Grocery chains keep asking us for a robot that drives itself along the aisles, photographs the shelves and tells staff what is missing, misplaced or wrongly priced. Today people walk round with a scanner and the list is stale by noon. It has to work while shoppers are about. Think 150 a year, at a middle price: cost counts, and we can't carry big tooling bills at that volume.

It reads one side of the aisle at a time, from 0.1 to 2.0 m above the floor, with the shelf front 0.6 m from the cameras and in whatever light the shop has. Keep it within 700 x 700 mm on the floor, 2.2 m high and 100 kg, and let it turn on the spot in 0.9 m. It should do 1.2 m/s between aisles and run 3 hours, then charge itself. Floors have joints and strips up to 5 mm and get mopped wet; count on 5 to 40 °C. It must stop for people by itself. I also want an emergency stop (ISO 13850) in reach from every side, and standstill within 0.75 m of full speed even if the power fails. One person must be able to wheel a dead one away, and a technician should swap the battery in ten minutes on the shop floor. People ahead of it and behind it should see what it is doing. No cables where a child can pull them.

We assemble, wire and test in our own hall and have a small workshop. Around us are the usual subcontractors for machining, castings, sheet metal, mouldings, plastics forming, extrusions, printing, circuit boards and paint.

**Design reasoning**

**Where the cameras stand decides the layout**

The shelf is 1.9 m of picture height seen from 0.6 m. One camera on a lift would have to stop the robot at every station. Three fixed cameras 640 mm apart would see some goods 320 mm off their axis, at 28°, and the next shelf board would hide them. Seven cameras at a pitch of 210 mm bring that down to about 110 mm, or 10°, between the lowest lens and the highest. The lowest two tilt 8° down and the highest two 8° up. The lowest lens looks out at 430 mm and the highest at 1,710 mm, so the worst view, down to 100 mm, needs about 21° each side of the axis, and still meets the goods at a slant of 29°. So the cameras are bought with lenses of at least 42° upright field.

A central mast would be steadier, but the body round the computers is about 500 mm wide and 1,020 mm high, and the three lowest cameras would then sit inside it. So the mast stands at the shelf side, its panes 276 mm from the middle, almost at the base's edge of 290 mm. The price is weight on one side.

Shop light is uneven, so each camera gets a light board on either side, 14 in all, flashed for a tenth of the time. Two chains at 2.9 A and 25.6 V then average 15 W. The lights shine through frosted panes and the cameras through a separate clear one.

The mast's core is an 80 x 80 aluminium extrusion, 1,530 mm long with 4 mm walls. A push of 50 N at 1.5 m bends it 50 × 1,184³ / (3 × 69,000 × 1.17 million) = 0.34 mm. It stands on a 15 mm foot with six M8 screws.

**A tall machine on a small base**

Two driven wheels on one axis let it turn on the spot. With a single castor behind them, the tipping edge could pass 139 mm from the middle, and nothing would support it ahead. Four castors near the corners keep every edge at least about 158 mm away, even with the castors swivelled inward.

Something must give on an uneven floor. If the castors were sprung, 1 mm of sag on one side of a 350 mm track would move the top camera 5 mm. So the castors are rigid and the drive wheels are sprung. Each bearing housing is a trailing arm, 95 mm from pivot to axle. Its spring has a rate of 3.9 N/mm and is squeezed 28 mm, which gives 110 N. With about 40 N of the drive's own weight, a wheel carries 150 N. It follows the floor 14 mm down and 12 mm up.

The chassis is a hat section in 4 mm steel, laser cut and bent. The 14 kg battery lies in its channel, 40 mm above the floor, where weight helps most. Six turned posts carry an 8 mm aluminium deck, and mast and electronics stand on that.

**Driving, joints and stopping**

I estimate 90 kg with the cables, or 883 N. The castors keep 583 N, about 146 N each on average. Accelerating at 1 m/s² takes 90 N. Two 75 mm castors meeting a 5 mm strip together take more: 292 × 0.575 = 168 N. Each motor gives 0.5 N m; through a 15:1 planetary gearbox I rate the wheel at 6.5 N m, or 87 N at 75 mm radius, so 173 N for the pair. The gearbox is good for 16 N m against a 12 N m peak. Driving forward presses the trailing arms down, so at a friction of 0.6 the two wheels hold 180 / (1 − 0.6 × 75 / 95) = 342 N, just above the 320 N of peak torque. Backward the arms lift, and the grip falls to 180 / (1 + 0.6 × 75 / 95) = 122 N.

The wheel's middle lies 7 mm outside the outer of two 6004 bearings. At the top of its travel it carries about 200 N, and that bearing sees some 260 N, a small part of its rating. Hardly any of this load passes through the gearbox.

Motor braking is lost with the power, so each motor shaft has a spring-applied brake. Ahead of the gearbox 0.3 N m is enough: 0.3 × 15 / 0.075 = 60 N a wheel, 120 N in all, or 1.33 m/s². Braking also lifts the trailing arms, which takes 60 × 75 / 95 = 47 N off each wheel's 150 N, so that needs a friction of 60 / 103 = 0.58. Both brakes have hand levers on one cable, worked by a knob in a side pocket, so a dead robot can be pushed.

A laser scanner looks out through an open slot between base and body. When its field is broken the wheels ramp down at 1.33 m/s², as hard as the brakes would stop them, and the robot restarts by itself once the way is clear. The stop buttons act through a separate relay that cuts the supply of motors and brakes at once and needs a manual reset.

**Power, heat and wet floors**

Computers, cameras, displays, fans, sensors and lights add up to about 325 W. With converter losses and driving I plan on 400 W. A 25.6 V, 60 Ah pack holds 1,536 Wh, which is 3.8 h to empty or 3.1 h at 80%. The charging contacts sit under the rear and are dead off the dock.

Three fans draw air through one filter and blow into the graphics computer's fins; a fourth cools the main computer. Warm air leaves by slots at the body's seam and up the hollow spine. I estimate 23 K of rise at 150 W, still to be tested at 40 °C.

A stainless pan closes the chassis under motors and brakes, and guards stand between the rear castors and the circuit boards. The cables between base and body run inside, through one 50 mm hole in the deck.

**A skin for 150 a year**

Injection moulds of this size can't be paid back at this volume. The large covers that curve both ways are thermoformed in 3 mm ABS, which asks for draft, generous radii and routed openings. Both skirt halves come from one tool. Covers that curve one way only are sheets bent hot. Sensor hoods and switch pockets are small and awkward, so they are printed in nylon. The rack and most brackets are laser cut and bent. Motors, gearboxes, brakes, castors, computers, sensors, displays and safety units are bought.

**Building and servicing it**

The base comes first: drives, castors, boards, skirts. Then come the deck, the mast (built lying flat), the electronics rack (wired on the bench), the covers, the filter and last the battery. The battery comes out at the front, past a door and a gate with two screws each. The rear skirt slides back off the boards, the filter pulls out with no tool, and a hatch opens the control board.

**Against the brief**

- Floor space: met, 591 x 604 mm over the mast's stop button and the front sensor hood. It turns in about 745 mm.
- Height: met, 2,000 mm.
- Mass: about 90 kg by estimate, of the 100 kg allowed; to be weighed.
- Speed: met, 170 rpm on a 150 mm wheel would be 1.33 m/s, and the controller holds it to 1.2 m/s.
- Running time: 3.1 h at 80% of the pack, which is a thin margin; to be tested.
- Charging itself: the robot has its contacts and charging circuit; the dock is still to be designed, and docking tested.
- Joints of 5 mm: 168 N against 173 N with the castors evenly loaded, which leaves almost nothing. The battery lies ahead of the axle and adds to the front pair, so from a standstill against a strip the robot may stall; to be tested, on wet floors too. The front pair's load, and how long the motors can hold their peak, have to be worked out first. Backing squarely over a strip from a standstill is missed, with 122 N of grip against at least 168 N. Stronger springs would help but unload the castors, so they must be sized together with the wider base.
- Stopping: 1.2² / (2 × 1.33) = 0.54 m plus the relay's delay, if the floor gives a friction of 0.58. At 0.4 the two wheels hold only 91 N, or 1.01 m/s², which makes it 0.71 m and leaves only 0.04 m, or 0.03 s, for the delay. On such a floor a miss is likely, and then the springs must press the wheels harder; to be tested, on wet floors too. From the 1.33 m/s that the drives could reach it would be 0.88 m, a miss, so the controller holds full speed to the 1.2 m/s asked for. For people, a gentler ramp of 1 m/s² would take 0.72 m and leave only 0.03 m for the scanner's delay, so that ramp is 1.33 m/s² too, and the scanner's field must be set longer than the 0.71 m and that delay together.
- Picture from 0.1 to 2.0 m in any shop light: to be tested with the chosen lenses.
- Finding its way, and telling staff what is missing, misplaced or wrongly priced: the sensors and computers are there; the software is still to be written and tried in a shop.
- Emergency stop from every side: reach is met, with three buttons; ISO 13850 as a whole isn't yet. One is on the mast's shelf face at 1,175 mm; another is at the rear corner, only 183 mm up. Neither is in view from the aisle side, so the third stands on top of the body, 1,020 mm up, in reach from ahead, behind and the aisle. It sits near the aisle edge, where the bend stiffens the hood's 3 mm sheet. The standard also wants yellow behind the red heads, where the model has grey and black, so yellow plates must be added, and the stop circuit's performance level has to be worked out.
- Stopping for people: missed behind the robot and beside its rear half on the aisle; to be tested ahead as well as elsewhere. The neck ends the scanner's view on the aisle side at about 114° from straight ahead, a post throws a narrow shadow on the shelf side, and there is no bumper. Backing is held to 0.3 m/s. The scanner can't see people behind the robot, so a second one, at the rear corner on the aisle side, must cover both, clear of the filter's grip, and stop the wheels too. Its place has to be worked out together with the base's new width, because the neck would hide part of the aisle side from it as well, and the field monitor needs inputs for two scanners.
- Status: met, with a display at each end, the rear one low.
- Wheeling it away and the ten-minute battery swap: provided for; to be timed and tested.
- Wet floors and 5 to 40 °C: to be tested.
- Cables: met, none outside.
- Cost: not costed; unit price and tooling at 150 a year must be worked out before release.

The weak spot I worry about most is stability. I estimate that about 50 N at 1.5 m lifts two castors. That follows from the tall offset mast on a small base, and it needs a tilt test before shoppers meet the robot. The castors must stand wider, on a base nearer the 700 mm allowed; how wide, and with how much low ballast, has to be worked out. Ballast would lengthen the stop, and the 100 kg allowed leaves only about 10 kg for it and the wider base together.

The model that follows doesn't yet have the second scanner, the wider base, the stronger springs or the yellow plates, and all four hold up its release.

design.py (build123d, millimetres) builds the pieces and their assembly, and ends with product, the parts list, where each made piece names the folder of its shop programs. Its other words: bodies: what moves as one, the first standing still; joins: how the copies of a body hold; joints: a tree, each at 0 in the pose drawn; stops: copies that meet at the end of a range; couples: gears, screws, belts and cables; rolls: how it runs on the floor; springs: their two ends; cables: drawn only; order: each copy with the way it comes from, and how far; show: about six seconds of the product at work; along: threaded on before the wire is fixed; yearly: how many are made in a year; spec: the ratings, loads, sizes and flows of such a product; drives: what moves each axis; unit: two parts of one bought reducer or screw. Part 1 of 6:

FILE: design.py
"""Shelf-scanning robot: a two-wheeled base, a tapered body and a camera mast on the +x side. It drives toward -y."""
import functools
import math

from build123d import *


# ---------------------------------------------------------------- skin
WALL = 3  # ABS covers, except the base top
SEAM = 0.8  # round doors, hatches and panes
BOND = 0.1  # glue line, and play at a trimmed rim
BASE_W, BASE_L, BASE_R = 580, 600, 110
SKIRT_LOW, SKIRT_TOP, SKIRT_DRAFT = 40, 260, 1.5
CURL_R, CURL_Z = 50, 80  # the skirt curls in below this height
BASE_TOP_T, BASE_EDGE_R = 5, 3
DOOR_W, DOOR_TOP, DOOR_R = 434, 193, 14
DOOR_SCREW_X, DOOR_SCREW_Z = 200, 158
WHEEL_COVER_W, WHEEL_COVER_TOP, WHEEL_COVER_SLOT = 180, 150, 8
WHEEL_COVER_SCREW = (78, 110)  # y and z
SKIRT_SPLIT = WHEEL_COVER_W / 2  # behind this seam the skirt slides off, and lays boards and fuses open
STOP_POCKET, STOP_POCKET_AT, STOP_FLOOR, STOP_X = (132, 85, 12), (234, 183), 253, 213  # size and radius; x and z; y; the button. It runs out round the corner
SIDE_POCKET, SIDE_POCKET_AT, SIDE_FLOOR = (130, 64, 12), (-25, 208), 258  # toward the shelf
ISOLATOR_Y, RELEASE_Y = -55, 8  # in the side pocket
STOP_HOLE, POCKET_LAP = 22.3, 8  # a pocket's flange is bonded inside the skirt
CRADLE_H, CRADLE_PLAY, RELEASE_FLATS = 8, 0.3, 19.5  # what keeps the isolator and the brake release from turning
NECK_X, NECK_Y, NECK_R = (-245, 95), (-140, 210), 30
CEILING_Z, BAND_Z, BAND_TOP, BAND_T = 290, 293, 310, 4
BODY_HALF_W, BODY_HALF_L, BODY_R = 288, 298, 108  # at the light band
SIDE_TAPER, SIDE_BOW, CORNER_TAPER = 0.065, 0.00009, 0.03  # for each millimetre of height
LOWER_LEAN, HOOD_LEAN = 5.5, 9
SEAM_Z, LOWER_TOP, HOOD_LOW, HOOD_TOP, HOOD_EDGE_R = 690, 687, 692, 1020, 38
COLLAR_Z = (668, 712)
VENT_TOP, VENT_RAMP, END_VENT_W, SIDE_VENT_W = 705, 16, 244, 300
VENT_SLOT, VENT_PITCH, VENT_Z = (66, 11), 72, 698  # three in the collar behind each vent
ROUTED_R = 8  # inside corners of the covers' openings
FRONT_WINDOW, FRONT_WINDOW_Z = (214, 136), 844
REAR_WINDOW, REAR_WINDOW_Z = (260, 146), 490
WINDOW_R, BEZEL_T, BEZEL_LAP = 20, 2, 9
START_BUTTON_AT, START_HOLE = (-157, 470), 22.5
HATCH_W, HATCH_TOP, HATCH_R = (294, 262), 835, 35  # wide below and above
HATCH_SCREWS = ((133, 730), (118, 807))  # x and z, on each side
HOOD_STOP_AT = (-120, 0)  # the third stop button, on top: x and y, near the aisle edge, where the hood is stiff
PLATE_SIZE, PLATE_AT = (110, 70), (-110, 362)  # rating plate on the -x side: y and z
POD_DEPTH, POD_WALL, POD_R, POD_DRAFT = 38, 2.5, 7, 3
FRONT_POD, FRONT_POD_Z = (238, 35, 15), 655  # length, height, and the sensor's place along it
POD_TONGUE = (70, 45)  # rises from the front pod into the middle of the vent: width, and its top over the pod's middle
REAR_POD, REAR_POD_Z = (155, 55, 0), 867
REAR_POD_FACE, REAR_POD_RIM, REAR_POD_SEAM, REAR_POD_LAMP = (141, 32), 6, 13, (-18, 3)  # it slopes from rim to face; seam's height; place and diameter
MAST_POD, MAST_POD_AT = (146, 32, 46), (188, 1469)  # x and z
POD_BOSS_IN = 22  # from the pod's ends
MAST_X0, MAST_X1, MAST_HALF, MAST_FLARE, MAST_R = 97, 276, 150, 12, 50
MAST_LOW, CAP_Z, MAST_TOP, CAP_R, MAST_GAP = 330, 1852, 1872, 18, 1.5
MAST_NOTCH_Z, MAST_NOTCH_X = 985, 188  # where the hood's top and side cuts meet
MAST_OPENING = (130, 800)  # width and top of the cable way inside the body
MAST_SCREW_Y, MAST_SCREW_Z = 20, (1050, 1300, 1550, 1825)
GRILLE_AT, GRILLE_HOLE, GRILLE_PITCH, GRILLE_COUNT = (27, 1768), 4, 7, (6, 10)  # two pierced fields high on the aisle side: y and z
FLUE_HOLE, FLUE_Y, FLUE_Z = 16, 14, (730, 752, 774, 1746, 1768, 1790)  # warm air enters the spine in the body, and leaves it behind the grilles
MAST_PILOT_Z, MAST_PILOT_HOLE = 900, 7.3  # the shell hangs on two screw heads until it is screwed fast
EYES_AT = (229, 1547)  # x and z of the mast's forward camera
EYE_ROUND, EYE_LONG, EYE_LOW = (0, 50, 22), (0, -13, 28, 46), (5, -50, 34, 20)  # place on the wall, then size
EYE_PLATE = (44, 132, 5, 3, 1)  # behind the wall
HEAD_X, HEAD_SIZE, HEAD_H, HEAD_R, HEAD_DRAFT = 224, 90, 128, 14, 2
HEAD_HOLE, HEAD_HOLE_Z = 8, 85  # on the aisle side
HEAD_WINDOW, HEAD_WINDOW_AT, HEAD_SCREWS = (16, 102), (19, 61), 74  # an upright slot toward the shelf
HEAD_VENT, HEAD_VENT_Y, HEAD_VENT_Z = (26, 4), -14, (86, 94, 102, 110)  # toward the shelf
RANGER_AT, RANGER_BRACKET, RANGER_SCREWS = (231, -33, 1962), (46, 3), 34  # its axis lies along the aisle, so that it sweeps the shelves from top to bottom
CAP_VENT, CAP_VENT_PITCH, CAP_VENT_Z, CAP_AIR = (36, 8), 42, 1860, (194, 12, 16)  # six toward the shelf; x, diameter and pitch of the holes under the head
RANGER_LEAD = (14, 24)  # holes in cap and bracket: the lead bears only on the cap's plastic
CAP_GRIP, CAP_SLEEVE_D, CAP_SLEEVE_HOLE, CAP_WASHER_HOLE = 8, 10, 10.4, 13

# ---------------------------------------------------------------- chassis and running gear
CHASSIS_T, FLOOR_Z, WING_Z, CHANNEL_HALF = 4, 34, 130, 124  # undersides, and the channel's inside
WING_SIZE, FLOOR_HALF_L = (556, 568, 94), 262
WING_ROOT, FLOOR_NECK, WALL_END = 134, 98, 124  # the channel's walls end ahead of the rear castors
GUARD_SIZE, GUARD_FOOT, GUARD_SCREW = (160, 90), (64, 26), (17, 20)  # between the rear castors and the boards
DRIVE_WINDOW, WHEEL_NOTCH = (82, 120, 9), (132, 204)  # width, top and inner x; width and inner x
THIN_T, PAN_SIZE, PAN_SCREW = 1, (248, 136, 11), (60, 58)  # the pan closes both drive windows, and clears the motors at full droop
WHEEL_D, WHEEL_W, TRACK, RIM_D = 150, 45, 460, 136
CASTOR_D, CASTOR_W, CASTOR_H, CASTOR_TRAIL = 75, 25, 100, 25
CASTOR_PLATE, CASTOR_HOLES = (77, 67, 2.5), (61.5, 51.5)
CASTOR_AT = ((191, -198), (175, 200))  # x and y, front and rear; all four are rigid, and the front pair stands as far ahead as it can swivel
CASTOR_WINDOW = (60, 62, 112)  # width, top and inner x: the front castors' wheels swing past the channel's lower bends here
PAD_SIZE, PAD_RELIEF = (80, 67), (6, 3)  # the relief clears the screws of the unit that stands over it
ARM_L, ARM_NOSE, ARM_HALF, ARM_HOLE = 95, 18, 33, (57, 25)  # each bearing housing is a trailing arm, with its pivot ahead of the axle
BOSS_D, BOSS_END, ARM_BUSH_D, ARM_NOTCH, ARM_STOP_Z = 26, 227, 12, (21, 10), 27  # a screw's head in the notch ends the arm's drop
PIVOT_D, PIVOT_T, PIVOT_W, PIVOT_BEND_R, PIVOT_PLAY, PIVOT_HOLES, PIVOT_THREAD_HOLE = 10, 5, 30, 6.5, 0.25, (17, 7), 8.1
SPRING_D, SPRING_WIRE, SPRING_COILS, SPRING_FREE, SPRING_FITTED = 28, 2.8, 10, 94, 66
SPRING_X, SPRING_POCKET, SPRING_HOLE = 181, (29, 3), 36
BUFFER, BUFFER_Y, ARM_BUMP, BRIDGE_SCREW_Y = (20, 15), -53, 7.5, 35
POST_D = 20
POSTS = [(s * x, y) for x, y in ((180, -120), (180, 62), (225, 150)) for s in (-1, 1)]
SKIRT_SCREW_IN, SKIRT_BRACKET_W, SKIRT_BRACKET_Y, TOP_BRACKET_X, REST_BRACKET_X, BRACKET_T = 17, 50, 95, 100, -154, 4
DOOR_BRACKET_SCREWS = (20, 36)  # in from the door
BATTERY_SIZE, BATTERY_Y, TRAY_T, STRAP_SCREW_X = (240, 210, 140), -152, 2, 146
BATTERY_PAD, BATTERY_PAD_SIZE = (10, 7), (130, 24, 5)  # thick when free and when squeezed
BATTERY_PLAY, TRAY_LIP, BATTERY_NOTCH = 1.5, 50, (80, -55, 104)  # the pack's sockets lie in a notch behind the door
GATE_X, GATE_Z, GATE_SIZE, GATE_BRACKET_SCREWS = 148, 152, (28, 16, 3), (15, 28)
TRAY_SCREWS = [(x, BATTERY_Y + y) for x in (-50, 50) for y in (-70, 70)]
CONTACT_X, CONTACT_Y, CONTACT_SCREW_X, CONTACT_BLOCK, CONTACT_NOTCH = 62, 249, 36, (160, 26, 8), 36
CONTACT_HEAD, CONTACT_STUD, WASHER_T = (24, 6), 24, 1.6  # ISO 7089, M6 and M8
SWITCH_EAR, SWITCH_EAR_T, CONTACTOR_H, ISOLATOR_SIZE = 24, 4.5, 50, (50, 48)  # ears of the units on the wings
RELAY_SIZE, MONITOR_SIZE, SAFETY_AT, TERMINAL_STEP = (38, 42, 70), (38, 84, 70), (170, 118), (8, 12)  # safety relay at +x, field monitor at -x
FUSE_SIZE, FUSE_STUD, DOCK_FUSE_AT, DIODE_SIZE = (28, 64, 32), 15, (-230, 98), (38, 42, 30)
RELEASE_L, RELEASE_STROKE, LEVER_AT, LEVER_L, LEVER_TURN = 46, 24, 33, 70, 10  # one cable draws the two brakes' hand levers together

# ---------------------------------------------------------------- wheel drive, measured along the axle from the middle
RATIO = 15
SHAFT_END, ENCODER_AT, BRAKE_AT, SHIELD_AT, MOTOR_AT, GEARBOX_AT = 14, 12, 26, 55, 63, 103
HOUSING_AT, BLOCK_END, NOSE_END = 165, 200, 234
MOTOR_D, STATOR_D, STATOR_AT, STATOR_L, ROTOR_BORE, STATOR_SEAT_D = 72, 60, 78, 10, 33, 60.05
MOTOR_WALL, MOTOR_PILOT, MOTOR_PCD, SHIELD_PCD, BRAKE_PCD, BRAKE_D = 8, 30, 40, 66, 48, 56
LEAD_HOLE, LEAD_AT, BRAKE_TURN = 10, 70, -30
SMALL_BEARING, SMALL_BEARINGS_AT, SMALL_SEAT_D = (10, 22, 6), (59, 95), 22.02  # 6900 in H7 seats: the one at the gearbox is bonded, the other floats on a wave washer
SHAFT_D, SHAFT_SHOULDER, SHAFT_TIP, ROTOR_KEYS_AT = 8, 13, 117, (50, 112)
GEARBOX_D, GEARBOX_PILOT, GEARBOX_PCD, GEARBOX_SHAFT, PILOT_SEAT_D = 60, 50, 70, 14, 50.04
WHEEL_BEARING, WHEEL_BEARINGS_AT = (20, 42, 12), (194, 217)  # 6004
SPACER_L, COLLAR_D, AXLE_AT, AXLE_END, NOSE_D, SHOULDER_D = 11, 26, 170, 259.5, 56, 37
CIRCLIP_GROOVE = (44.5, 1.85)  # DIN 472, 42 x 1.75
HUB_AT, HUB_END, HUB_BOSS, DISH_D, HUB_HOLES = 240, 260, 40, 124, (80, 22, 6)
RIM_GROOVE, RIM_GROOVE_AT, RIM_PEGS = (5, 2), 13, (6, 2.5, 12)  # the tread fills two grooves and a ring of blind holes: diameter, depth, count
WHEEL_KEY, WHEEL_KEY_AT = (6, 14), 250  # DIN 6885
ROTOR_KEY, SOCKET_KEY = (2, 8), (5, 38)  # DIN 6885
WHEEL_KEY_DEPTH, HUB_KEY_DEPTH, ROTOR_KEY_DEPTH, MOTOR_SCREW_GRIP, PILOT_DEPTH = 3.5, 2.8, 1.2, 3.5, 4
SOCKET_L, CHAMFER = 20, 0.5

# ---------------------------------------------------------------- deck, frame and electronics
DECK_T, DECK_SIZE, SHEET_T = 8, (560, 580, 100), 2
FAN_SIZE, FAN_H, FAN_PITCH, FAN_BORE, FAN_STEP, GUARD_WIRE = 80, 25, 71.5, 76, 82, 1.6
FILTER, FILTER_FRAME_W, FILTER_PLAY = (88, 252, 8), 102, 0.2  # the mat and its frame slide out backward through the scanner's slot
FILTER_END, FILTER_GRIP, FILTER_BARB, FILTER_ARM = 288, (60, 16), 0.8, (70, 3)  # y of the frame's end; finger slot; a barb on a springy bar at each side
FILTER_GUIDE_Y, FILTER_GUIDE_W, FILTER_SCREW_X, FILTER_SCREW_Y = (-130, 204), 136, 60, (-100, 160)
GRID_CELLS, GRID_BAR, FAN_SLOTS = 4, 3, (7, 10)  # across each fan, in the ceiling; width and pitch in the shelf
RISER_AT, RISER_D = (60, -104), 50
CEILING_SCREWS = [(x, y) for x in (-215, 215) for y in (-225, 225)]
SCANNER_Y, SCANNER_LOW, SCANNER_TOP, SCANNER_SIZE, SCANNER_SCREW_X = -240, 267, 337, 50, 44
BULKHEAD_Y, BULKHEAD_HALF, BULKHEAD_GAP, BULKHEAD_FOOT = 200, 170, 55, 64  # the foot is cut back in the middle, for the scanner
BULKHEAD_SCREWS = [(s * x, e * 216) for e in (-1, 1) for s in (-1, 1) for x in (90, 135)]
SERVICE_WINDOW, SERVICE_SILL = (206, 103), 680  # behind the hatch, in its frame and the rear bulkhead
SHELF_X, SHELF_Z, SHELF_SCREW_X, SHELF_SCREW_DROP = (-170, 50), (380, 520, 660), (-140, 20), 13
SHELF_TAB, SLOT_PLAY, ANTENNA_X, ANTENNA_Y = (60, 5), 0.4, 32, (-175, -50)  # a tab at each end rests in a slot of the bulkhead
UNIT_X, UNIT_EARS = -60, (178, 160)  # computers and network switch
HEAT_SINK, HEAT_SINK_FIN, HEAT_SINK_PITCH = (140, 234, 45), 2, 8  # the graphics computer's fins hang through the bottom shelf, over the fans
BRICK_X, BRICK_Y, BRICK_EARS = (-105, -15), 145, 76  # converters and speaker
TIE_SCREW_X, TIE_SCREW_Y, TIE_SCREW_Z = 30, 18, 682
SHELL_BRACKET_X, SHELL_PIN_Y, SHELL_PIN_HOLE = 160, 240, 7.5  # the lower shell stands on four pins
SHELL_STAY_X, SHELL_STAY_W, SHELL_STAY_Z, SHELL_SCREW_AT = 140, 24, (605, 648), -96  # and is screwed to the bulkheads above its collar: this far along their slope
VESA = 75  # VESA 75, M4
FRONT_DISPLAY, REAR_DISPLAY, DISPLAY_T, DISPLAY_SUNK = (236, 158), (276, 164), 18, 7
DISPLAY_FOOT = (40, 95)  # screws of the rear display's bracket, above and below the display
BOARD_T, BOARD_EDGE, BOARD_R = 1.6, 5, 2
DRIVER_SIZE, DRIVER_AT = (90, 80), (48, 90)
POWER_SIZE, POWER_Y, BASE_STANDOFF = (180, 92), 180, 16
CONTROL_SIZE, CONTROL_Y, CONTROL_STANDOFF = (120, 90), 148, 12
LIGHT_SIZE, LIGHT_SCREW, LED_COLUMN, LIGHT_LENS = (40, 160), 44, 10, (13, 118, 8)
DRIVER_PORTS = {"supply": (-22, 31), "bus": (7, 32), "link": (23, 32), "phases": (-20, -31), "hall": (5, -32), "encoder": (24, -32), "brake": (36, -18), "speed": (36, -8), "aux": (36, 23)}
POWER_PORTS = {"battery": (-77, 12), "left": (-56, -28), "right": (56, -28), "safety": (16, -39), "field": (42, -39), "signal": (-22, -39), "riser": (77, 22), "lights": (77, 2),
               "regulated": (77, -13), "contactors": (0, -8), "left aux": (-44, -39), "right aux": (70, -39)}
CONTROL_ROWS = {(48, 9): ("bus", "signal", "supply", "base sensor", "front lights", "rear lights", "mast sensor", "serial"), (-48, 10): ("fan 1", "fan 2", "fan 3", "fan 4", "band", "regulated", "logic")}  # by x and pitch
CONTROL_PORTS = {name: (x, pitch * (k - (len(names) - 1) / 2)) for (x, pitch), names in CONTROL_ROWS.items() for k, name in enumerate(names)}
CONTROL_PORTS |= {"trigger": (20, -38), "converter": (-16, -16), "button": (-30, 39), "front sensor": (-2, 39), "rear sensor": (20, 39)}  # the covers' three stand in view, just behind the hatch
CONVERTERS_FUSE, FUSE_PEG = (58, 22), 2.4
LIGHT_PORTS = {"in": (0, -74), "out": (0, 74)}
COMPUTER_L, COMPUTER_H, CONVERTER_SIZE, BATTERY_SOCKETS, CABLE_HOLE_Z = (240, 190), (45, 58), (74, 62, 32), ((-90, 120), (-68, 131)), 605
GROMMET_HOLE = 25
SOCKET_PITCH, SOCKET_Z, UNIT_W, TERMINAL_Z = 24, 20, 160, 12  # on the computers and converters
TOF_SIZE, TOF_NOSE, TOF_SCREW, TOF_STANDOFF = (44, 20, 34), (32, 26), 16, 50
TOF_SLANT, TOF_WINDOW_AT = 45, (-26, 22)  # a pod's sensor looks out from the wall by this angle

# ---------------------------------------------------------------- inside the mast
SPINE, SPINE_WALL, SPINE_PORT, SPINE_LUG, SPINE_RIB = 80, 4, 33, 14, (10, 4)
FOOT_X, FOOT_HALF, FOOT_T, FOOT_BOLT_X, FOOT_BOLT_Y, FOOT_DOWELS = (45, 184), 72, 15, (60, 100, 140), 59, (70, 150)
GUSSET_T, GUSSET_TOP, GUSSET_SCREW_Z = 3, 500, (350, 420, 485)
CAMERA_Z0, CAMERA_PITCH, CAMERA_TILTS = 440, 210, (-8, -8, 0, 0, 0, 8, 8)  # two look down, two up
CAMERA_X, CAMERA_SIZE, CAMERA_SCREWS, LENS = 197, 44, 22, (30, 64)
BRACKET_H, BRACKET_HALF, BRACKET_SCREW, WING_X, WING_L, WING_ANGLES, LIGHT_ALONG = 170, 24, 65, 232, 80, (8, 18), 58
STAY_Z, DEPTH_Z, STAY_H, STAY_SCREW_X, STAY_SCREW_Y = (335, 755, 1595, 1810), (545, 965, 1385), 24, 160, 20
DEPTH_SIZE, DEPTH_BACK = (90, 25, 25), 244
MAST_STOP_AT, MAST_STOP_HOLE, STOP_BRACKET_H, STOP_STANDOFF_Y, STOP_LEAD = (262, 1175), 44, 35, 31, (12, 223, 5)  # the second stop button, at hand height: latched, its whole head is outside the panes; its lead's hole, x and z
PANE_T, FACE_LOW, CENTRE_PANE_W, LENS_WINDOW, LIGHT_WINDOW, LIGHT_WINDOW_Y = 3, 312, 104, 44, (74, 180), 97
TAPE, TAPE_Y, PANE_END_GAP, PANE_HOLE = (6, 1), (48.5, 56.5, 138), 2, 11  # foam tape lets the panes grow 1 at each end
CLIP_Z, CLIP_X, LANE_X, LANE_Y = (830, 1040, 1250, 1460, 1670), 120, 140, 54
BAFFLE, PAD_T = (56, 40, 10), 0.5  # outside, bore and thickness; under a light board
EYES_SIZE, EYES_BACK = (26, 130, 16), 24

PITCH = {3: 0.5, 4: 0.7, 5: 0.8, 6: 1, 8: 1.25}  # ISO coarse
CLEAR = {3: 3.4, 4: 4.5, 5: 5.5, 6: 6.6, 8: 9}
CLINCH_HOLE, STANDOFF_HOLE, STOP_STANDOFF_HOLE = 5.4, 4.2, 7.1  # M4 nut; M3 standoff and nut; M4 standoff
DOWEL_PRESS, DOWEL_SLIP = 5.98, 6.1  # holes for a dowel 6 m6
SINK_D = 8.96  # head of ISO 10642 M4

# ---------------------------------------------------------------- worked-out sizes and places
sin, cos, tan = (lambda a, f=f: f(math.radians(a)) for f in (math.sin, math.cos, math.tan))
UP, DOWN = (Align.CENTER, Align.CENTER, Align.MIN), (Align.CENTER, Align.CENTER, Align.MAX)
SIDES = (-1, 1)
FLOOR_TOP, WING_TOP, DECK_TOP = FLOOR_Z + CHASSIS_T, WING_Z + CHASSIS_T, BAND_Z + DECK_T
BASE_TOP = SKIRT_TOP + BASE_TOP_T
AXLE_Z = WHEEL_D / 2
POST_L = BAND_Z - WING_TOP
SPINE_X0 = MAST_X0 + WALL
SPINE_X, SPINE_X1 = SPINE_X0 + SPINE / 2, SPINE_X0 + SPINE
SPINE_LOW, SPINE_TOP = DECK_TOP + FOOT_T, CAP_Z - 6
FACE_X = MAST_X1 - PANE_T - TAPE[1]  # outside of the mast's face plate
FACE_TOP, PANE_TOP = SPINE_TOP - 1, CAP_Z - PANE_END_GAP
CAMERA_Z = [CAMERA_Z0 + k * CAMERA_PITCH for k in range(len(CAMERA_TILTS))]
LENS_Z = [z + (FACE_X - CAMERA_X) * tan(a) for z, a in zip(CAMERA_Z, CAMERA_TILTS)]
SPRING_Z = AXLE_Z + ARM_HALF - SPRING_POCKET[1]
PIVOT_X = (HOUSING_AT + BOSS_END) / 2
PIVOT_HALF = (BOSS_END - HOUSING_AT) / 2 + 1 + PIVOT_PLAY  # inside of the pivot bracket, over the bushes' flanges
ARM_DROOP = math.degrees(math.asin((ARM_NOTCH[0] - 13) / 2 / ARM_STOP_Z))  # the head of an M8 screw is 13 across
BATTERY_Z = FLOOR_TOP + TRAY_T
STRAP_Z = BATTERY_Z + BATTERY_SIZE[2] + BATTERY_PLAY  # underside
GATE_Y = BATTERY_Y - BATTERY_SIZE[1] / 2 - BATTERY_PAD[1]  # inside
CONTACT_Z = FLOOR_TOP + CONTACT_BLOCK[2]  # top of the contact block
DOOR_TURN = math.degrees(math.asin((DOOR_SCREW_X - BASE_W / 2 + BASE_R) / (BASE_R - (SKIRT_TOP - DOOR_SCREW_Z) * tan(SKIRT_DRAFT))))


def grid(width, length, x=0, y=0):
    return [(x + i * width / 2, y + j * length / 2) for i in SIDES for j in SIDES]


def ring(pcd, count, start=0):
    return [(pcd / 2 * cos(start + 360 * k / count), pcd / 2 * sin(start + 360 * k / count)) for k in range(count)]


def board_holes(size, x=0, y=0):
    return grid(size[0] - 2 * BOARD_EDGE, size[1] - 2 * BOARD_EDGE, x, y)


def facing(origin, normal, x_dir=None):
    return Location(Plane(origin, x_dir, normal) if x_dir else Plane(origin, z_dir=normal))


def half_width(z):
    return BODY_HALF_W - SIDE_TAPER * (z - BAND_TOP) - SIDE_BOW * (z - BAND_TOP) ** 2


def side_lean(z):
    return math.degrees(math.atan(SIDE_TAPER + 2 * SIDE_BOW * (z - BAND_TOP)))


def half_length(z):
    return BODY_HALF_L - tan(LOWER_LEAN) * (min(z, SEAM_Z) - BAND_TOP) - tan(HOOD_LEAN) * max(z - SEAM_Z, 0)


def skirt_in(z):
    """How far the draft sets the skirt in at this height."""
    return (SKIRT_TOP - z) * tan(SKIRT_DRAFT)


def mast_half(x):
    return MAST_HALF - (MAST_X1 - x) * tan(MAST_FLARE)


def on_body(x, z, end):
    """A place on the body's front (-1) or rear (1) face, with z pointing out and y up the slope."""
    lean = HOOD_LEAN if z > SEAM_Z else LOWER_LEAN
    return facing((x, end * half_length(z), z), (0, end * cos(lean), sin(lean)), (-end, 0, 0))


def on_skirt(y, z, side):
    return facing((side * (BASE_W / 2 - skirt_in(z)), y, z), (side * cos(SKIRT_DRAFT), 0, -sin(SKIRT_DRAFT)), (0, side, 0))


def on_mast(x, z):
    return facing((x, -mast_half(x), z), (-sin(MAST_FLARE), -cos(MAST_FLARE), 0), (cos(MAST_FLARE), -sin(MAST_FLARE), 0))


def on_wing(side):
    """The middle of a light board's seat on a camera bracket, with y up."""
    angle, half = WING_ANGLES[side > 0], SHEET_T / 2
    along, normal = Vector(sin(angle), side * cos(angle), 0), Vector(cos(angle), -side * sin(angle), 0)
    return facing(Vector(WING_X, side * (BRACKET_HALF + half), 0) + along * LIGHT_ALONG + normal * half, normal, along * side)


def door_corner(side, z):
    """On the skirt's outside in line with a door screw, at this height, with y pointing inward."""
    return Pos(side * (BASE_W / 2 - BASE_R), BASE_R - BASE_L / 2, z) * Rot(0, 0, side * DOOR_TURN) * Pos(0, skirt_in(z) - BASE_R, 0)


DRIVES = [facing((0, 0, AXLE_Z), (s, 0, 0), (0, s, 0)) for s in SIDES]
PIVOTS = [Pos(s * PIVOT_X, -ARM_L, AXLE_Z) * Rot(0, 0, 90 - 90 * s) for s in SIDES]  # x points outward
PIVOT_SCREWS, PIVOT_DOWELS = ([(s * PIVOT_HOLES[0], s * e * PIVOT_HOLES[1]) for s in SIDES] for e in SIDES)
CASTORS = [Pos(s * x, y, CASTOR_H) for x, y in CASTOR_AT for s in SIDES]
GUARDS = [Pos(s * FLOOR_NECK, POWER_Y, FLOOR_TOP) * Rot(0, 0, 90 - 90 * s) for s in SIDES]
GUARD_SCREWS = grid(2 * (FLOOR_NECK - GUARD_SCREW[0]), 2 * GUARD_SCREW[1], 0, POWER_Y)
GATE_FOOT_SCREWS = [(s * GATE_X, GATE_Y + y) for s in SIDES for y in GATE_BRACKET_SCREWS]
DIODE, MAIN_FUSE, *CONTACTORS = (Pos(c.position.X, c.position.Y, WING_TOP) for c in CASTORS)
MONITOR, RELAY = (Pos(s * SAFETY_AT[0], SAFETY_AT[1], WING_TOP) for s in SIDES)
DOCK_FUSE = Pos(*DOCK_FUSE_AT, WING_TOP)
SWITCH_SCREWS = [(u.position.X + e * SWITCH_EAR, u.position.Y) for u in (DIODE, MAIN_FUSE, DOCK_FUSE, MONITOR, RELAY, *CONTACTORS) for e in SIDES]
PAN_SCREWS = grid(2 * PAN_SCREW[0], 2 * PAN_SCREW[1])
FANS = [(UNIT_X, k * FAN_STEP) for k in (-1, 0, 1)]
FAN_SEATS = [Pos(x, y, DECK_TOP) for x, y in FANS] + [Pos(UNIT_X, 0, SHELF_Z[2])]  # the last blows down on the main computer
FAN_SCREWS = [(seat.position.X + x, seat.position.Y + y) for seat in FAN_SEATS for x, y in grid(FAN_PITCH, FAN_PITCH)[::3]]
FILTER_SCREWS = [(UNIT_X + s * FILTER_SCREW_X, y) for s in SIDES for y in FILTER_SCREW_Y]
FILTER_Z = CEILING_Z - FILTER[2] - 2 * FILTER_PLAY  # underside
SHELL_PINS, SHELL_SCREWS = grid(2 * SHELL_BRACKET_X, 2 * SHELL_PIN_Y), [(s * SHELL_STAY_X, SHELL_SCREW_AT) for s in SIDES]
ENDS = [Location(), Rot(0, 0, 180)]
FRONT_GLASS, REAR_GLASS, HATCH = on_body(0, FRONT_WINDOW_Z, -1), on_body(0, REAR_WINDOW_Z, 1), on_body(0, HOOD_LOW, 1)
PODS = [(on_body(0, FRONT_POD_Z, -1), FRONT_POD), (on_body(0, REAR_POD_Z, 1), REAR_POD), (on_mast(*MAST_POD_AT), MAST_POD)]
EYES = on_mast(*EYES_AT)
BASE_TOF = Pos(0, CONTACT_Y, FLOOR_TOP + TOF_STANDOFF) * Rot(0, 0, 180)
SIDE_BRACKETS = [Pos(s * (BASE_W / 2 - skirt_in(WING_Z) - WALL - BOND), e * SKIRT_BRACKET_Y, WING_Z) * Rot(0, 0, 90 - 90 * s) for e in SIDES for s in SIDES]
TOP_BRACKETS = [Pos(s * TOP_BRACKET_X, e * (BASE_L / 2 - WALL - BOND), SKIRT_TOP) * Rot(0, 0, 90 * e) for e in SIDES for s in SIDES]
TOP_BRACKETS += [Pos(s * (BASE_W / 2 - WALL - BOND), SKIRT_SPLIT - 10, SKIRT_TOP) * Rot(0, 0, 90 - 90 * s) for s in SIDES]  # these lap the seam
SCREWED_BRACKETS = TOP_BRACKETS[:2] + TOP_BRACKETS[4:]  # the base top only lies on the rear skirt's two, so that the skirt slides off
REST_BRACKET = Pos(REST_BRACKET_X, BASE_L / 2 - skirt_in(WING_TOP + BRACKET_T) - WALL - BOND, WING_TOP + BRACKET_T) * Rot(0, 0, 90)  # carries the rear skirt on the wing
SKIRT_SCREWS = grid(2 * (SIDE_BRACKETS[-1].position.X - SKIRT_SCREW_IN), 2 * WHEEL_COVER_SCREW[0])
DOOR_BRACKETS = [door_corner(s, WING_TOP) * Pos(0, WALL + 3 * BOND, 0) for s in SIDES]
DOOR_SCREWS = [door_corner(s, DOOR_SCREW_Z) * Rot(90 + SKIRT_DRAFT, 0, 0) for s in SIDES]
BRAKE_SCREWS = ring(BRAKE_PCD, 3, BRAKE_TURN - 90)
FOOT_BOLTS = [(x, s * FOOT_BOLT_Y) for s in SIDES for x in FOOT_BOLT_X]
GUSSET_SCREWS = [(SPINE_X, z) for z in GUSSET_SCREW_Z]
FACE_SCREWS = [(s * y, z) for y, z in [*((STAY_SCREW_Y, z) for z in STAY_Z), (STOP_STANDOFF_Y, MAST_STOP_AT[1])] for s in SIDES]
LEG_Z = (*STAY_Z, *DEPTH_Z, MAST_STOP_AT[1])  # brackets whose legs are screwed to the spine's sides
PORTS = grid(2 * SPINE_PORT, 2 * SPINE_PORT, SPINE_X)
BRICKS = [(BRICK_X[1], -BRICK_Y), (BRICK_X[0], -BRICK_Y), (BRICK_X[0], BRICK_Y), (BRICK_X[1], BRICK_Y)]
ANTENNAS = [(ANTENNA_X, y) for y in ANTENNA_Y]
DISPLAY_FEET = grid(2 * DISPLAY_FOOT[0], 2 * DISPLAY_FOOT[1], 0, REAR_WINDOW_Z)
POWER_HOLES = board_holes(POWER_SIZE) + [(0, s * (POWER_SIZE[1] / 2 - BOARD_EDGE)) for s in SIDES]
BASE_BOARD_HOLES = [*(p for s in SIDES for p in board_holes(DRIVER_SIZE, s * DRIVER_AT[0], DRIVER_AT[1])), *((x, y + POWER_Y) for x, y in POWER_HOLES)]
HATCH_HOLES = [(s * x, (z - HOOD_LOW) / cos(HOOD_LEAN)) for x, z in HATCH_SCREWS for s in SIDES]
HOOD_HOLES = HATCH_HOLES[2:]  # the upper two screws also hold the hood to the frame


def flat(places):
    return [(p.position.X, p.position.Y) for p in places]


def pod_bosses(pod):
    length, _, sensor = pod
    return [(-length / 2 + POD_BOSS_IN, 0), (length / 2 - POD_BOSS_IN if sensor < length / 4 else 0, 0)]


def pod_holes(pod):
    """Diameter and places of the holes in the cover behind a pod."""
    return [(CLEAR[3], pod_bosses(pod) + [(pod[2] + s * TOF_SCREW, 0) for s in SIDES]), (10, [(pod[2], 0)])]


# ---------------------------------------------------------------- features
def drill(d, depth, places, seat=Location()):
    """Holes down from the seat's plane."""
    with Locations(seat), Locations(*places):
        Cylinder(d / 2, depth, align=DOWN, mode=Mode.SUBTRACT)


def tap(d, depth, places, seat=Location()):
    """Blind threads down from the seat's plane, drilled three pitches deeper."""
    core, bottom = round(d - PITCH[d] + 0.01, 1), depth + 3 * PITCH[d]
    drill(d, depth, places, seat)
    drill(core, bottom, places, seat)
    with Locations(seat * Pos(0, 0, -bottom)), Locations(*places):
        Cone(0, core / 2, core / 2 / tan(59), align=DOWN, mode=Mode.SUBTRACT)


def block(x, y, z, mode=Mode.ADD):
    """A box between two values on each axis."""
    with Locations(tuple(sum(span) / 2 for span in (x, y, z))):
        Box(*(abs(b - a) for a, b in (x, y, z)), mode=mode)


def rod(d, low, high, places=((0, 0),), mode=Mode.ADD):
    with Locations(*[(x, y, low) for x, y in places]):
        Cylinder(d / 2, high - low, align=UP, mode=mode)


def outline(corners):
    """A face in XY from corners (x, y) or (x, y, radius)."""
    face = Face(Wire.make_polygon([c[:2] for c in corners]))
    for c in (c for c in corners if len(c) > 2):
        face = face.fillet_2d(c[2], [min(face.vertices(), key=lambda v: math.dist((v.X, v.Y), c[:2]))])
    return face


def rounded(width, length, r, x=0, y=0):
    return outline([(x + i * width / 2, y + j * length / 2, r) for i, j in ((-1, -1), (1, -1), (1, 1), (-1, 1))])


def prism(face, low, high, seat=Location(), mode=Mode.ADD):
    """Extrudes a face between two heights over the seat's plane."""
    extrude(face.moved(seat * Pos(0, 0, low)), amount=high - low, dir=Plane(seat).z_dir, mode=mode)


def bent(line, t, r=None):
    """The section of a sheet whose middle follows the line, with inner radius r at each bend."""
    r, points = r or t, [Vector(*p) for p in line]
    ways = [(b - a).normalized() for a, b in zip(points, points[1:])]
    edges = {s: [] for s in SIDES}
    for p, a, b in zip(points, ways[:1] + ways, ways + ways[-1:]):
        mitre, turn = Vector(-a.Y - b.Y, a.X + b.X) / (1 + a.dot(b)), a.cross(b).Z
        for s in SIDES:
            q = p + mitre * (s * t / 2)
            edges[s].append((q.X, q.Y, r if s * turn > 0 else r + t) if abs(turn) > 1e-6 else (q.X, q.Y))
    return outline(edges[-1] + edges[1][::-1])


def spun(profile, mode=Mode.ADD):
    """Revolves corners (diameter, z) about the z axis."""
    revolve(outline([(c[0] / 2, *c[1:]) for c in profile]).moved(Location(Plane.XZ)), Axis.Z, mode=mode)


def hexagon(across, low, high, mode=Mode.ADD):
    prism(outline(ring(across / cos(30), 6)), low, high, mode=mode)


FRONT, SIDE = Location(Plane.XZ), Location(Plane.YZ)  # sketches in x, z extruded toward -y; in y, z toward +x
CUT = Mode.SUBTRACT


# ---------------------------------------------------------------- the skin's bodies
@functools.cache
def base_body(inset=0, top=SKIRT_TOP):
    """The base's outside, or the room that lies inset within it."""
    grow = (top - SKIRT_TOP) * tan(SKIRT_DRAFT) - inset / cos(SKIRT_DRAFT)
    with BuildPart() as base:
        with BuildSketch(Plane.XY.offset(top)):
            RectangleRounded(BASE_W + 2 * grow, BASE_L + 2 * grow, BASE_R + grow)
        extrude(amount=CURL_Z - CURL_R + inset - top, taper=SKIRT_DRAFT)
        fillet(base.edges().group_by(Axis.Z)[0], CURL_R - inset)
    return base.part


@functools.cache
def body(low, high, inset=0, edge=0):
    """The tapered body between two heights, or the room that lies inset within it."""
    upper = (low + high) / 2 > SEAM_Z
    lean = HOOD_LEAN if upper else LOWER_LEAN
    with BuildPart() as solid:
        for z in (low, (low + high) / 2, high):
            length = half_length(SEAM_Z) - tan(lean) * (z - SEAM_Z) - inset / cos(lean)
            with BuildSketch(Plane.XY.offset(z)):
                RectangleRounded(2 * (half_width(z) - inset / cos(side_lean(z))), 2 * length, BODY_R - CORNER_TAPER * (z - BAND_TOP) - inset)
        loft()
        if edge:
            fillet(solid.edges().group_by(Axis.Z)[-1], edge)
    return solid.part


def collar_body(inset, low, high):
    """The room inside the collar's outside, across the kink at the seam."""
    with BuildPart() as solid:
        for z in (low, SEAM_Z, high):
            with BuildSketch(Plane.XY.offset(z)):
                RectangleRounded(2 * (half_width(z) - inset / cos(side_lean(z))), 2 * (half_length(z) - inset / cos(LOWER_LEAN)), BODY_R - CORNER_TAPER * (z - BAND_TOP) - inset)
        loft(ruled=True)
    return solid.part


def mast_outline(grow=0, end=MAST_X1):
    x, wider = MAST_X0 - grow, grow / cos(MAST_FLARE)
    return outline([(end, mast_half(end) + wider), (x, mast_half(x) + wider, MAST_R + grow), (x, -mast_half(x) - wider, MAST_R + grow), (end, -mast_half(end) - wider)])


def arch(low_width, top_width, low, top, r):
    """An opening that is open below: it runs 20 past the cover's edge."""
    past = (low_width - top_width) / 2 * 20 / (top - low)
    return outline([(-low_width / 2 - past, low - 20), (low_width / 2 + past, low - 20), (top_width / 2, top, r), (-top_width / 2, top, r)])


def notch_width(z):
    return 2 * (mast_half(half_width(z)) + MAST_GAP)


def lower_notch():
    return arch(notch_width(BAND_TOP) + 1, notch_width(LOWER_TOP + 30) + 1, BAND_TOP, LOWER_TOP + 30, ROUTED_R)


def hood_notch():
    return arch(notch_width(HOOD_LOW) + 1, notch_width(MAST_NOTCH_Z + 15) + 1, HOOD_LOW, MAST_NOTCH_Z + 15, ROUTED_R)


def vent(width):
    return arch(width, width - 2 * VENT_RAMP, HOOD_LOW, VENT_TOP, ROUTED_R)


def door_opening(gap=0):
    return arch(DOOR_W - 2 * gap, DOOR_W - 2 * gap, SKIRT_LOW, DOOR_TOP - gap, DOOR_R - gap)


def wheel_opening():
    """Open below, and toward the rear skirt."""
    front, rear = -WHEEL_COVER_W / 2, SKIRT_SPLIT + 20
    return outline([(front, SKIRT_LOW - 20), (rear, SKIRT_LOW - 20), (rear, WHEEL_COVER_TOP), (front, WHEEL_COVER_TOP, ROUTED_R)])


def hatch_opening():
    return arch(*HATCH_W, HOOD_LOW, HATCH_TOP, HATCH_R)


def neck_outline(inset=0):
    return rounded(NECK_X[1] - NECK_X[0] - 2 * inset, NECK_Y[1] - NECK_Y[0] - 2 * inset, NECK_R, sum(NECK_X) / 2, sum(NECK_Y) / 2)


def vent_slots():
    """Seats of the collar's three rows of air slots, and the slots of a row."""
    seats = [facing((0, e * BODY_HALF_L, VENT_Z), (0, e, 0), (1, 0, 0)) for e in SIDES] + [facing((-BODY_HALF_W, 0, VENT_Z), (-1, 0, 0), (0, 1, 0))]
    return seats, [rounded(*VENT_SLOT, 4, k * VENT_PITCH) for k in (-1, 0, 1)]


# ---------------------------------------------------------------- covers
def skirt_wall():
    with BuildPart() as wall:
        add(base_body())
        add(base_body(WALL, SKIRT_TOP + 5), mode=CUT)
        block((-BASE_W, BASE_W), (-BASE_L, BASE_L), (SKIRT_LOW, SKIRT_TOP - 2 * BOND), Mode.INTERSECT)
    return wall.part


def make_front_skirt():
    with BuildPart() as skirt:
        add(skirt_wall())
        block((-BASE_W, BASE_W), (SKIRT_SPLIT - SEAM, BASE_L), (0, BASE_TOP), CUT)
        prism(door_opening(), 250, BASE_L, FRONT, CUT)
        prism(wheel_opening(), -BASE_W, BASE_W, SIDE, CUT)
        prism(rounded(*SIDE_POCKET, *SIDE_POCKET_AT), 0, BASE_W, SIDE, CUT)
    return skirt.part


def make_rear_skirt():
    with BuildPart() as skirt:
        add(skirt_wall())
        block((-BASE_W, BASE_W), (-BASE_L, SKIRT_SPLIT), (0, BASE_TOP), CUT)
        prism(rounded(*STOP_POCKET, *STOP_POCKET_AT), -BASE_L, -STOP_FLOOR, FRONT, CUT)
        drill(TOF_NOSE[0] - 6, 20, [(0, 0)], facing((0, BASE_L / 2, BASE_TOF.position.Z + TOF_SIZE[2] / 2), (0, 1, 0)))
    return skirt.part


def make_door():
    with BuildPart() as door:
        add(skirt_wall())
        prism(door_opening(SEAM), 250, BASE_L, FRONT, Mode.INTERSECT)
        for seat in DOOR_SCREWS:
            drill(CLEAR[4], 10, [(0, 0)], seat * Pos(0, 0, 2))
    return door.part


def make_wheel_cover():
    r, turn, top = CURL_R - WALL / 2, 46, WHEEL_COVER_TOP - WHEEL_COVER_SLOT
    middle = lambda z: BASE_W / 2 - skirt_in(z) - WALL / 2
    reach = r * tan(turn / 2)
    knee = CURL_Z - r * sin(SKIRT_DRAFT) - reach
    line = [(middle(top), top), (middle(knee), knee), (middle(knee) - (reach + 3) * sin(turn + SKIRT_DRAFT), knee - (reach + 3) * cos(turn + SKIRT_DRAFT))]
    with BuildPart() as cover:
        prism(bent(line, WALL, CURL_R - WALL), SEAM - WHEEL_COVER_W / 2, WHEEL_COVER_W / 2 - SEAM, FRONT)
        drill(CLEAR[4], 10, [(s * WHEEL_COVER_SCREW[0], 0) for s in SIDES], on_skirt(0, WHEEL_COVER_SCREW[1], 1) * Pos(0, 0, 1))
    return cover.part


def stop_pocket(size, at, floor, seat, holes):
    """Sinks switches behind an opening of the skirt. The seat's z points out of the skirt."""
    width, height, r = size
    with BuildPart() as flange:
        prism(rounded(width + 2 * POCKET_LAP, height + 2 * POCKET_LAP, r + POCKET_LAP, *at), floor - POCKET_LAP, BASE_L, seat)
        add(base_body(2 * WALL), mode=CUT)
    with BuildPart() as pocket:
        prism(rounded(width + 2 * WALL, height + 2 * WALL, r + WALL, *at), floor - WALL, BASE_L, seat)
        add(flange.part)
        add(base_body(WALL + BOND), mode=Mode.INTERSECT)
        prism(rounded(*size, *at), floor, BASE_L, seat, CUT)
        drill(STOP_HOLE, WALL, [(x, at[1]) for x in holes], seat * Pos(0, 0, floor))
    return pocket.part


def make_stop_pocket():
    x, z = STOP_POCKET_AT
    return stop_pocket(STOP_POCKET, (-x, z), STOP_FLOOR, Rot(0, 0, 180) * FRONT, [-STOP_X])


def make_side_pocket():
    """A cradle on its back takes the isolator's square case, and the brake release's hole has two flats."""
    z, back, room = SIDE_POCKET_AT[1], SIDE_FLOOR - WALL, ISOLATOR_SIZE[0] + 2 * CRADLE_PLAY
    with BuildPart() as pocket:
        add(stop_pocket(SIDE_POCKET, SIDE_POCKET_AT, SIDE_FLOOR, SIDE, [ISOLATOR_Y, RELEASE_Y]))
        prism(rounded(room + 2 * WALL, room + 2 * WALL, 2 * WALL, ISOLATOR_Y, z), back - CRADLE_H, back, SIDE)
        prism(rounded(room, room, WALL, ISOLATOR_Y, z), back - CRADLE_H, back, SIDE, CUT)
        chamfer(pocket.faces().sort_by(Axis.X)[0].inner_wires()[0].edges(), 1)
        for s in SIDES:
            block((back, SIDE_FLOOR), (RELEASE_Y + s * (RELEASE_FLATS + CRADLE_PLAY) / 2, RELEASE_Y + s * STOP_HOLE), (z - STOP_HOLE / 2, z + STOP_HOLE / 2))
    return pocket.part


def make_base_top():
    with BuildPart() as top:
        prism(rounded(BASE_W, BASE_L, BASE_R), 0, BASE_TOP_T)
        fillet(top.edges().group_by(Axis.Z)[-1], BASE_EDGE_R)
        prism(neck_outline(2 * WALL), 0, BASE_TOP_T, mode=CUT)
        rod(POST_D + 2, 0, BASE_TOP_T, [p for p in POSTS if p[0] > 0], CUT)
        rod(CLEAR[4], 0, BASE_TOP_T, flat(b * Pos(-SKIRT_SCREW_IN, 0, 0) for b in SCREWED_BRACKETS), CUT)
    return top.part


def make_neck():
    (x0, x1), (y0, y1) = [(a + WALL / 2, b - WALL / 2) for a, b in (NECK_X, NECK_Y)]
    joint = (x0 + x1) / 2
    with BuildPart() as neck:
        prism(bent([(joint - 0.5, y1), (x0, y1), (x0, y0), (x1, y0), (x1, y1), (joint + 0.5, y1)], WALL, NECK_R), 0, CEILING_Z - BASE_TOP)
        block([UNIT_X + s * (FILTER_FRAME_W / 2 + FILTER_PLAY) for s in SIDES], (0, BASE_L), (FILTER_Z - BASE_TOP, CEILING_Z), CUT)  # for the filter
    return neck.part


def make_ceiling():
    """A band across its opening is the grid against which the fans draw the filter mat."""
    cell = FAN_STEP / GRID_CELLS
    with BuildPart() as ceiling:
        prism(rounded(BASE_W, BASE_L, BASE_R), 0, WALL)
        prism(neck_outline(2 * WALL), 0, WALL, mode=CUT)
        block([UNIT_X + s * FILTER_GUIDE_W / 2 for s in SIDES], NECK_Y, (0, WALL))
        with Locations(*FANS), GridLocations(cell, cell, GRID_CELLS, GRID_CELLS):
            Box(cell - GRID_BAR, cell - GRID_BAR, WALL, align=UP, mode=CUT)
        rod(POST_D + 2, 0, WALL, [p for p in POSTS if p[0] > 0], CUT)
        rod(SCANNER_SIZE + 2, 0, WALL, [(0, SCANNER_Y)], CUT)
        rod(CLEAR[4], 0, WALL, CEILING_SCREWS + FILTER_SCREWS, CUT)
        rod(10, 0, WALL, [p for p in FOOT_BOLTS if p[0] > NECK_X[1]], CUT)  # clear the tips of the mast's screws
    return ceiling.part


def make_light_band():
    x, y = (BASE_W - BAND_T) / 2, (BASE_L - BAND_T) / 2
    with BuildPart() as band:
        prism(bent([(-x, -0.3), (-x, -y), (x, -y), (x, -0.3)], BAND_T, BASE_R - BAND_T), 0, BAND_TOP - BAND_Z)
    return band.part


def make_lower_shell():
    with BuildPart() as shell:
        add(body(BAND_TOP + 2 * BOND, LOWER_TOP))
        add(body(BAND_TOP - 2, LOWER_TOP + 2, WALL), mode=CUT)
        prism(lower_notch(), MAST_NOTCH_X, BASE_W, SIDE, CUT)
        prism(rounded(*REAR_WINDOW, WINDOW_R, 0, REAR_WINDOW_Z), -BASE_L, 0, FRONT, CUT)
        drill(START_HOLE, 10, [(0, 0)], on_body(*START_BUTTON_AT, 1) * Pos(0, 0, 1))
        for d, places in pod_holes(FRONT_POD):
            drill(d, 10, places, PODS[0][0] * Pos(0, 0, 1))
    return shell.part

def make_collar():
    low, high = COLLAR_Z
    with BuildPart() as collar:
        add(collar_body(WALL + 1.5 * BOND, low, high))
        add(collar_body(2 * WALL + 1.5 * BOND, low - 2, high + 2), mode=CUT)
        block((MAST_NOTCH_X, BASE_W), (-MAST_HALF, MAST_HALF), (low - 2, high + 2), CUT)
        seats, row = vent_slots()
        for seat in seats:
            for slot in row:
                prism(slot, -60, 0, seat, CUT)
    return collar.part


def make_hood():
    with BuildPart() as hood:
        add(body(HOOD_LOW, HOOD_TOP, 0, HOOD_EDGE_R))
        add(body(HOOD_LOW - 2, HOOD_TOP - WALL, WALL, HOOD_EDGE_R - WALL), mode=CUT)
        prism(mast_outline(MAST_GAP, BASE_W / 2), MAST_NOTCH_Z, HOOD_TOP + 5, mode=CUT)
        prism(hood_notch(), MAST_NOTCH_X, BASE_W, SIDE, CUT)
        prism(rounded(*FRONT_WINDOW, WINDOW_R, 0, FRONT_WINDOW_Z), 0, BASE_L, FRONT, CUT)
        prism(vent(END_VENT_W), 0, BASE_L, FRONT, CUT)
        prism(vent(SIDE_VENT_W), -BASE_W, 0, SIDE, CUT)
        prism(hatch_opening(), -BASE_L, 0, FRONT, CUT)
        drill(STOP_HOLE, 10, [HOOD_STOP_AT], Pos(0, 0, HOOD_TOP + 1))
        for d, places in pod_holes(REAR_POD):
            drill(d, 10, places, PODS[1][0] * Pos(0, 0, 1))
    return hood.part


def make_hatch():
    low, top = HATCH_W[0] / 2 - SEAM, HATCH_W[1] / 2 - SEAM
    height, slot, mouth = (HATCH_TOP - HOOD_LOW) / cos(HOOD_LEAN) - SEAM, (VENT_TOP - HOOD_LOW) / cos(HOOD_LEAN), END_VENT_W / 2
    with BuildPart() as hatch:
        prism(outline([(-low, 0), (-mouth, 0), (VENT_RAMP - mouth, slot, ROUTED_R), (mouth - VENT_RAMP, slot, ROUTED_R), (mouth, 0), (low, 0), (top, height, HATCH_R), (-top, height, HATCH_R)]), -WALL, 0)
        drill(CLEAR[4], WALL, HATCH_HOLES)
    return hatch.part


def make_hatch_frame():
    low, top = COLLAR_Z[1] - HOOD_LOW + 6, (HATCH_TOP - HOOD_LOW) / cos(HOOD_LEAN) + 16
    with BuildPart() as frame:
        prism(outline([(-HATCH_W[0] / 2 - 5, low, 5), (HATCH_W[0] / 2 + 5, low, 5), (HATCH_W[1] / 2 + 5, top, 5), (-HATCH_W[1] / 2 - 5, top, 5)]), -SHEET_T, 0)
        prism(rounded(*SERVICE_WINDOW, 15, 0, (low + top) / 2 - 6), -SHEET_T, 0, mode=CUT)
        drill(CLINCH_HOLE, SHEET_T, HATCH_HOLES[:2])
        drill(CLEAR[4], SHEET_T, HOOD_HOLES)
    return frame.part


def window(size):
    with BuildPart() as pane:
        prism(rounded(size[0] - 2 * SEAM, size[1] - SEAM, WINDOW_R), -WALL, 0)
    return pane.part


def bezel(size):
    with BuildPart() as frame:
        prism(rounded(size[0] + 2 * BEZEL_LAP, size[1] + 2 * BEZEL_LAP, WINDOW_R + BEZEL_LAP), -BEZEL_T, 0)
        prism(rounded(size[0] - 12, size[1] - 12, WINDOW_R - 6), -BEZEL_T, 0, mode=CUT)
    return frame.part


def make_front_window():
    return window(FRONT_WINDOW)


def make_rear_window():
    return window(REAR_WINDOW)


def make_front_bezel():
    return bezel(FRONT_WINDOW)


def make_rear_bezel():
    return bezel(REAR_WINDOW)


def make_rating_plate():
    with BuildPart() as plate:
        prism(rounded(*PLATE_SIZE, 5), 0, 1)
    return plate.part


def pod_fittings(size):
    """Two bosses, and the notch through which the sensor's nose stands out below."""
    _, height, sensor = size
    lens = TOF_NOSE[0] + 1
    rod(7, 0, POD_DEPTH - POD_WALL, pod_bosses(size))
    rod(2.3, 0, 12, pod_bosses(size), CUT)
    drill(lens, height, [(sensor, TOF_SIZE[2] / 2)], FRONT * Pos(0, 0, height))
    block((sensor - lens / 2, sensor + lens / 2), (-height, 0), (0, TOF_SIZE[2] / 2), CUT)


def pod(size):
    """A hood over a time-of-flight sensor."""
    length, height, _ = size
    with BuildPart() as hood:
        extrude(rounded(length, height, POD_R + 2), amount=POD_DEPTH, dir=(0, 0, 1), taper=POD_DRAFT)
        fillet(hood.edges().group_by(Axis.Z)[-1], POD_R - 2)
        extrude(rounded(length - 2 * POD_WALL, height - 2 * POD_WALL, POD_R + 2 - POD_WALL), amount=POD_DEPTH - POD_WALL, dir=(0, 0, 1), taper=POD_DRAFT, mode=CUT)
        pod_fittings(size)
    return hood.part


def make_front_pod():
    half, root, top = POD_TONGUE[0] / 2, FRONT_POD[1] / 2 - POD_WALL / 2, POD_TONGUE[1]
    with BuildPart() as hood:
        add(pod(FRONT_POD))
        prism(outline([(-half, root), (half, root), (half, top, 4), (-half, top, 4)]), 0, POD_WALL)
    return hood.part


def make_rear_pod():
    """Bevelled all round from an upright rim to its face, which has a seam along its top and a hole for the sensor's lamp."""
    with BuildPart() as hood:
        for inset, mode in ((0, Mode.ADD), (POD_WALL, CUT)):
            for (length, height, *_), r, z in ((REAR_POD, POD_R + 2, 0), (REAR_POD, POD_R + 2, REAR_POD_RIM), (REAR_POD_FACE, POD_R - 2, POD_DEPTH - inset)):
                with BuildSketch(Plane.XY.offset(z)):
                    RectangleRounded(length - 2 * inset, height - 2 * inset, r - inset)
            loft(ruled=True, mode=mode)
        pod_fittings(REAR_POD)
        block((-REAR_POD[0] / 2, REAR_POD[0] / 2), (REAR_POD_SEAM - 1.2, REAR_POD_SEAM), (POD_DEPTH - SEAM, POD_DEPTH), CUT)
        drill(REAR_POD_LAMP[1], POD_WALL, [(REAR_POD_LAMP[0], 0)], Pos(0, 0, POD_DEPTH))
    return hood.part


def make_mast_pod():
    return pod(MAST_POD)


def eye_openings(gap=0):
    x, y, d = EYE_ROUND
    return [Face(Wire.make_circle(d / 2 - gap, Plane((x, y, 0))))] + [rounded(w - 2 * gap, h - 2 * gap, r - gap, x, y) for (x, y, w, h), r in ((EYE_LONG, 11), (EYE_LOW, 6))]


def make_mast_shell():
    x0, x1 = MAST_X0 + WALL / 2, MAST_X1 - PANE_T - 0.5
    middle = lambda x: mast_half(x) - WALL / 2 / cos(MAST_FLARE)
    with BuildPart() as shell:
        prism(bent([(x1, middle(x1)), (x0, middle(x0)), (x0, -middle(x0)), (x1, -middle(x1))], WALL, MAST_R - WALL), MAST_LOW, CAP_Z)
        prism(arch(MAST_OPENING[0], MAST_OPENING[0], MAST_LOW, MAST_OPENING[1], 15), MAST_X0 - 1, SPINE_X0 + 1, SIDE, CUT)
        with Locations(*[facing((MAST_X0, s * MAST_SCREW_Y, z), (-1, 0, 0)) for z in MAST_SCREW_Z for s in SIDES]):
            CounterSinkHole(CLEAR[4] / 2, SINK_D / 2, WALL, 90)
        drill(MAST_PILOT_HOLE, WALL, [(s * MAST_SCREW_Y, MAST_PILOT_Z) for s in SIDES], SIDE * Pos(0, 0, SPINE_X0))
        with Locations(*[SIDE * Pos(s * GRILLE_AT[0], GRILLE_AT[1], MAST_X0) for s in SIDES]), GridLocations(GRILLE_PITCH, GRILLE_PITCH, *GRILLE_COUNT):
            Cylinder(GRILLE_HOLE / 2, WALL, align=UP, mode=CUT)
        for opening in eye_openings():
            prism(opening, -WALL - 1, 1, EYES, CUT)
        for d, places in pod_holes(MAST_POD):
            drill(d, WALL + 2, places, PODS[2][0] * Pos(0, 0, 1))
    return shell.part


def make_eye_insert():
    """Infrared-clear polycarbonate; its three plugs stand flush in the mast's front."""
    with BuildPart() as insert:
        prism(rounded(*EYE_PLATE), -WALL - BEZEL_T, -WALL)
        for opening in eye_openings(0.3):
            prism(opening, -WALL, 0)
    return insert.part
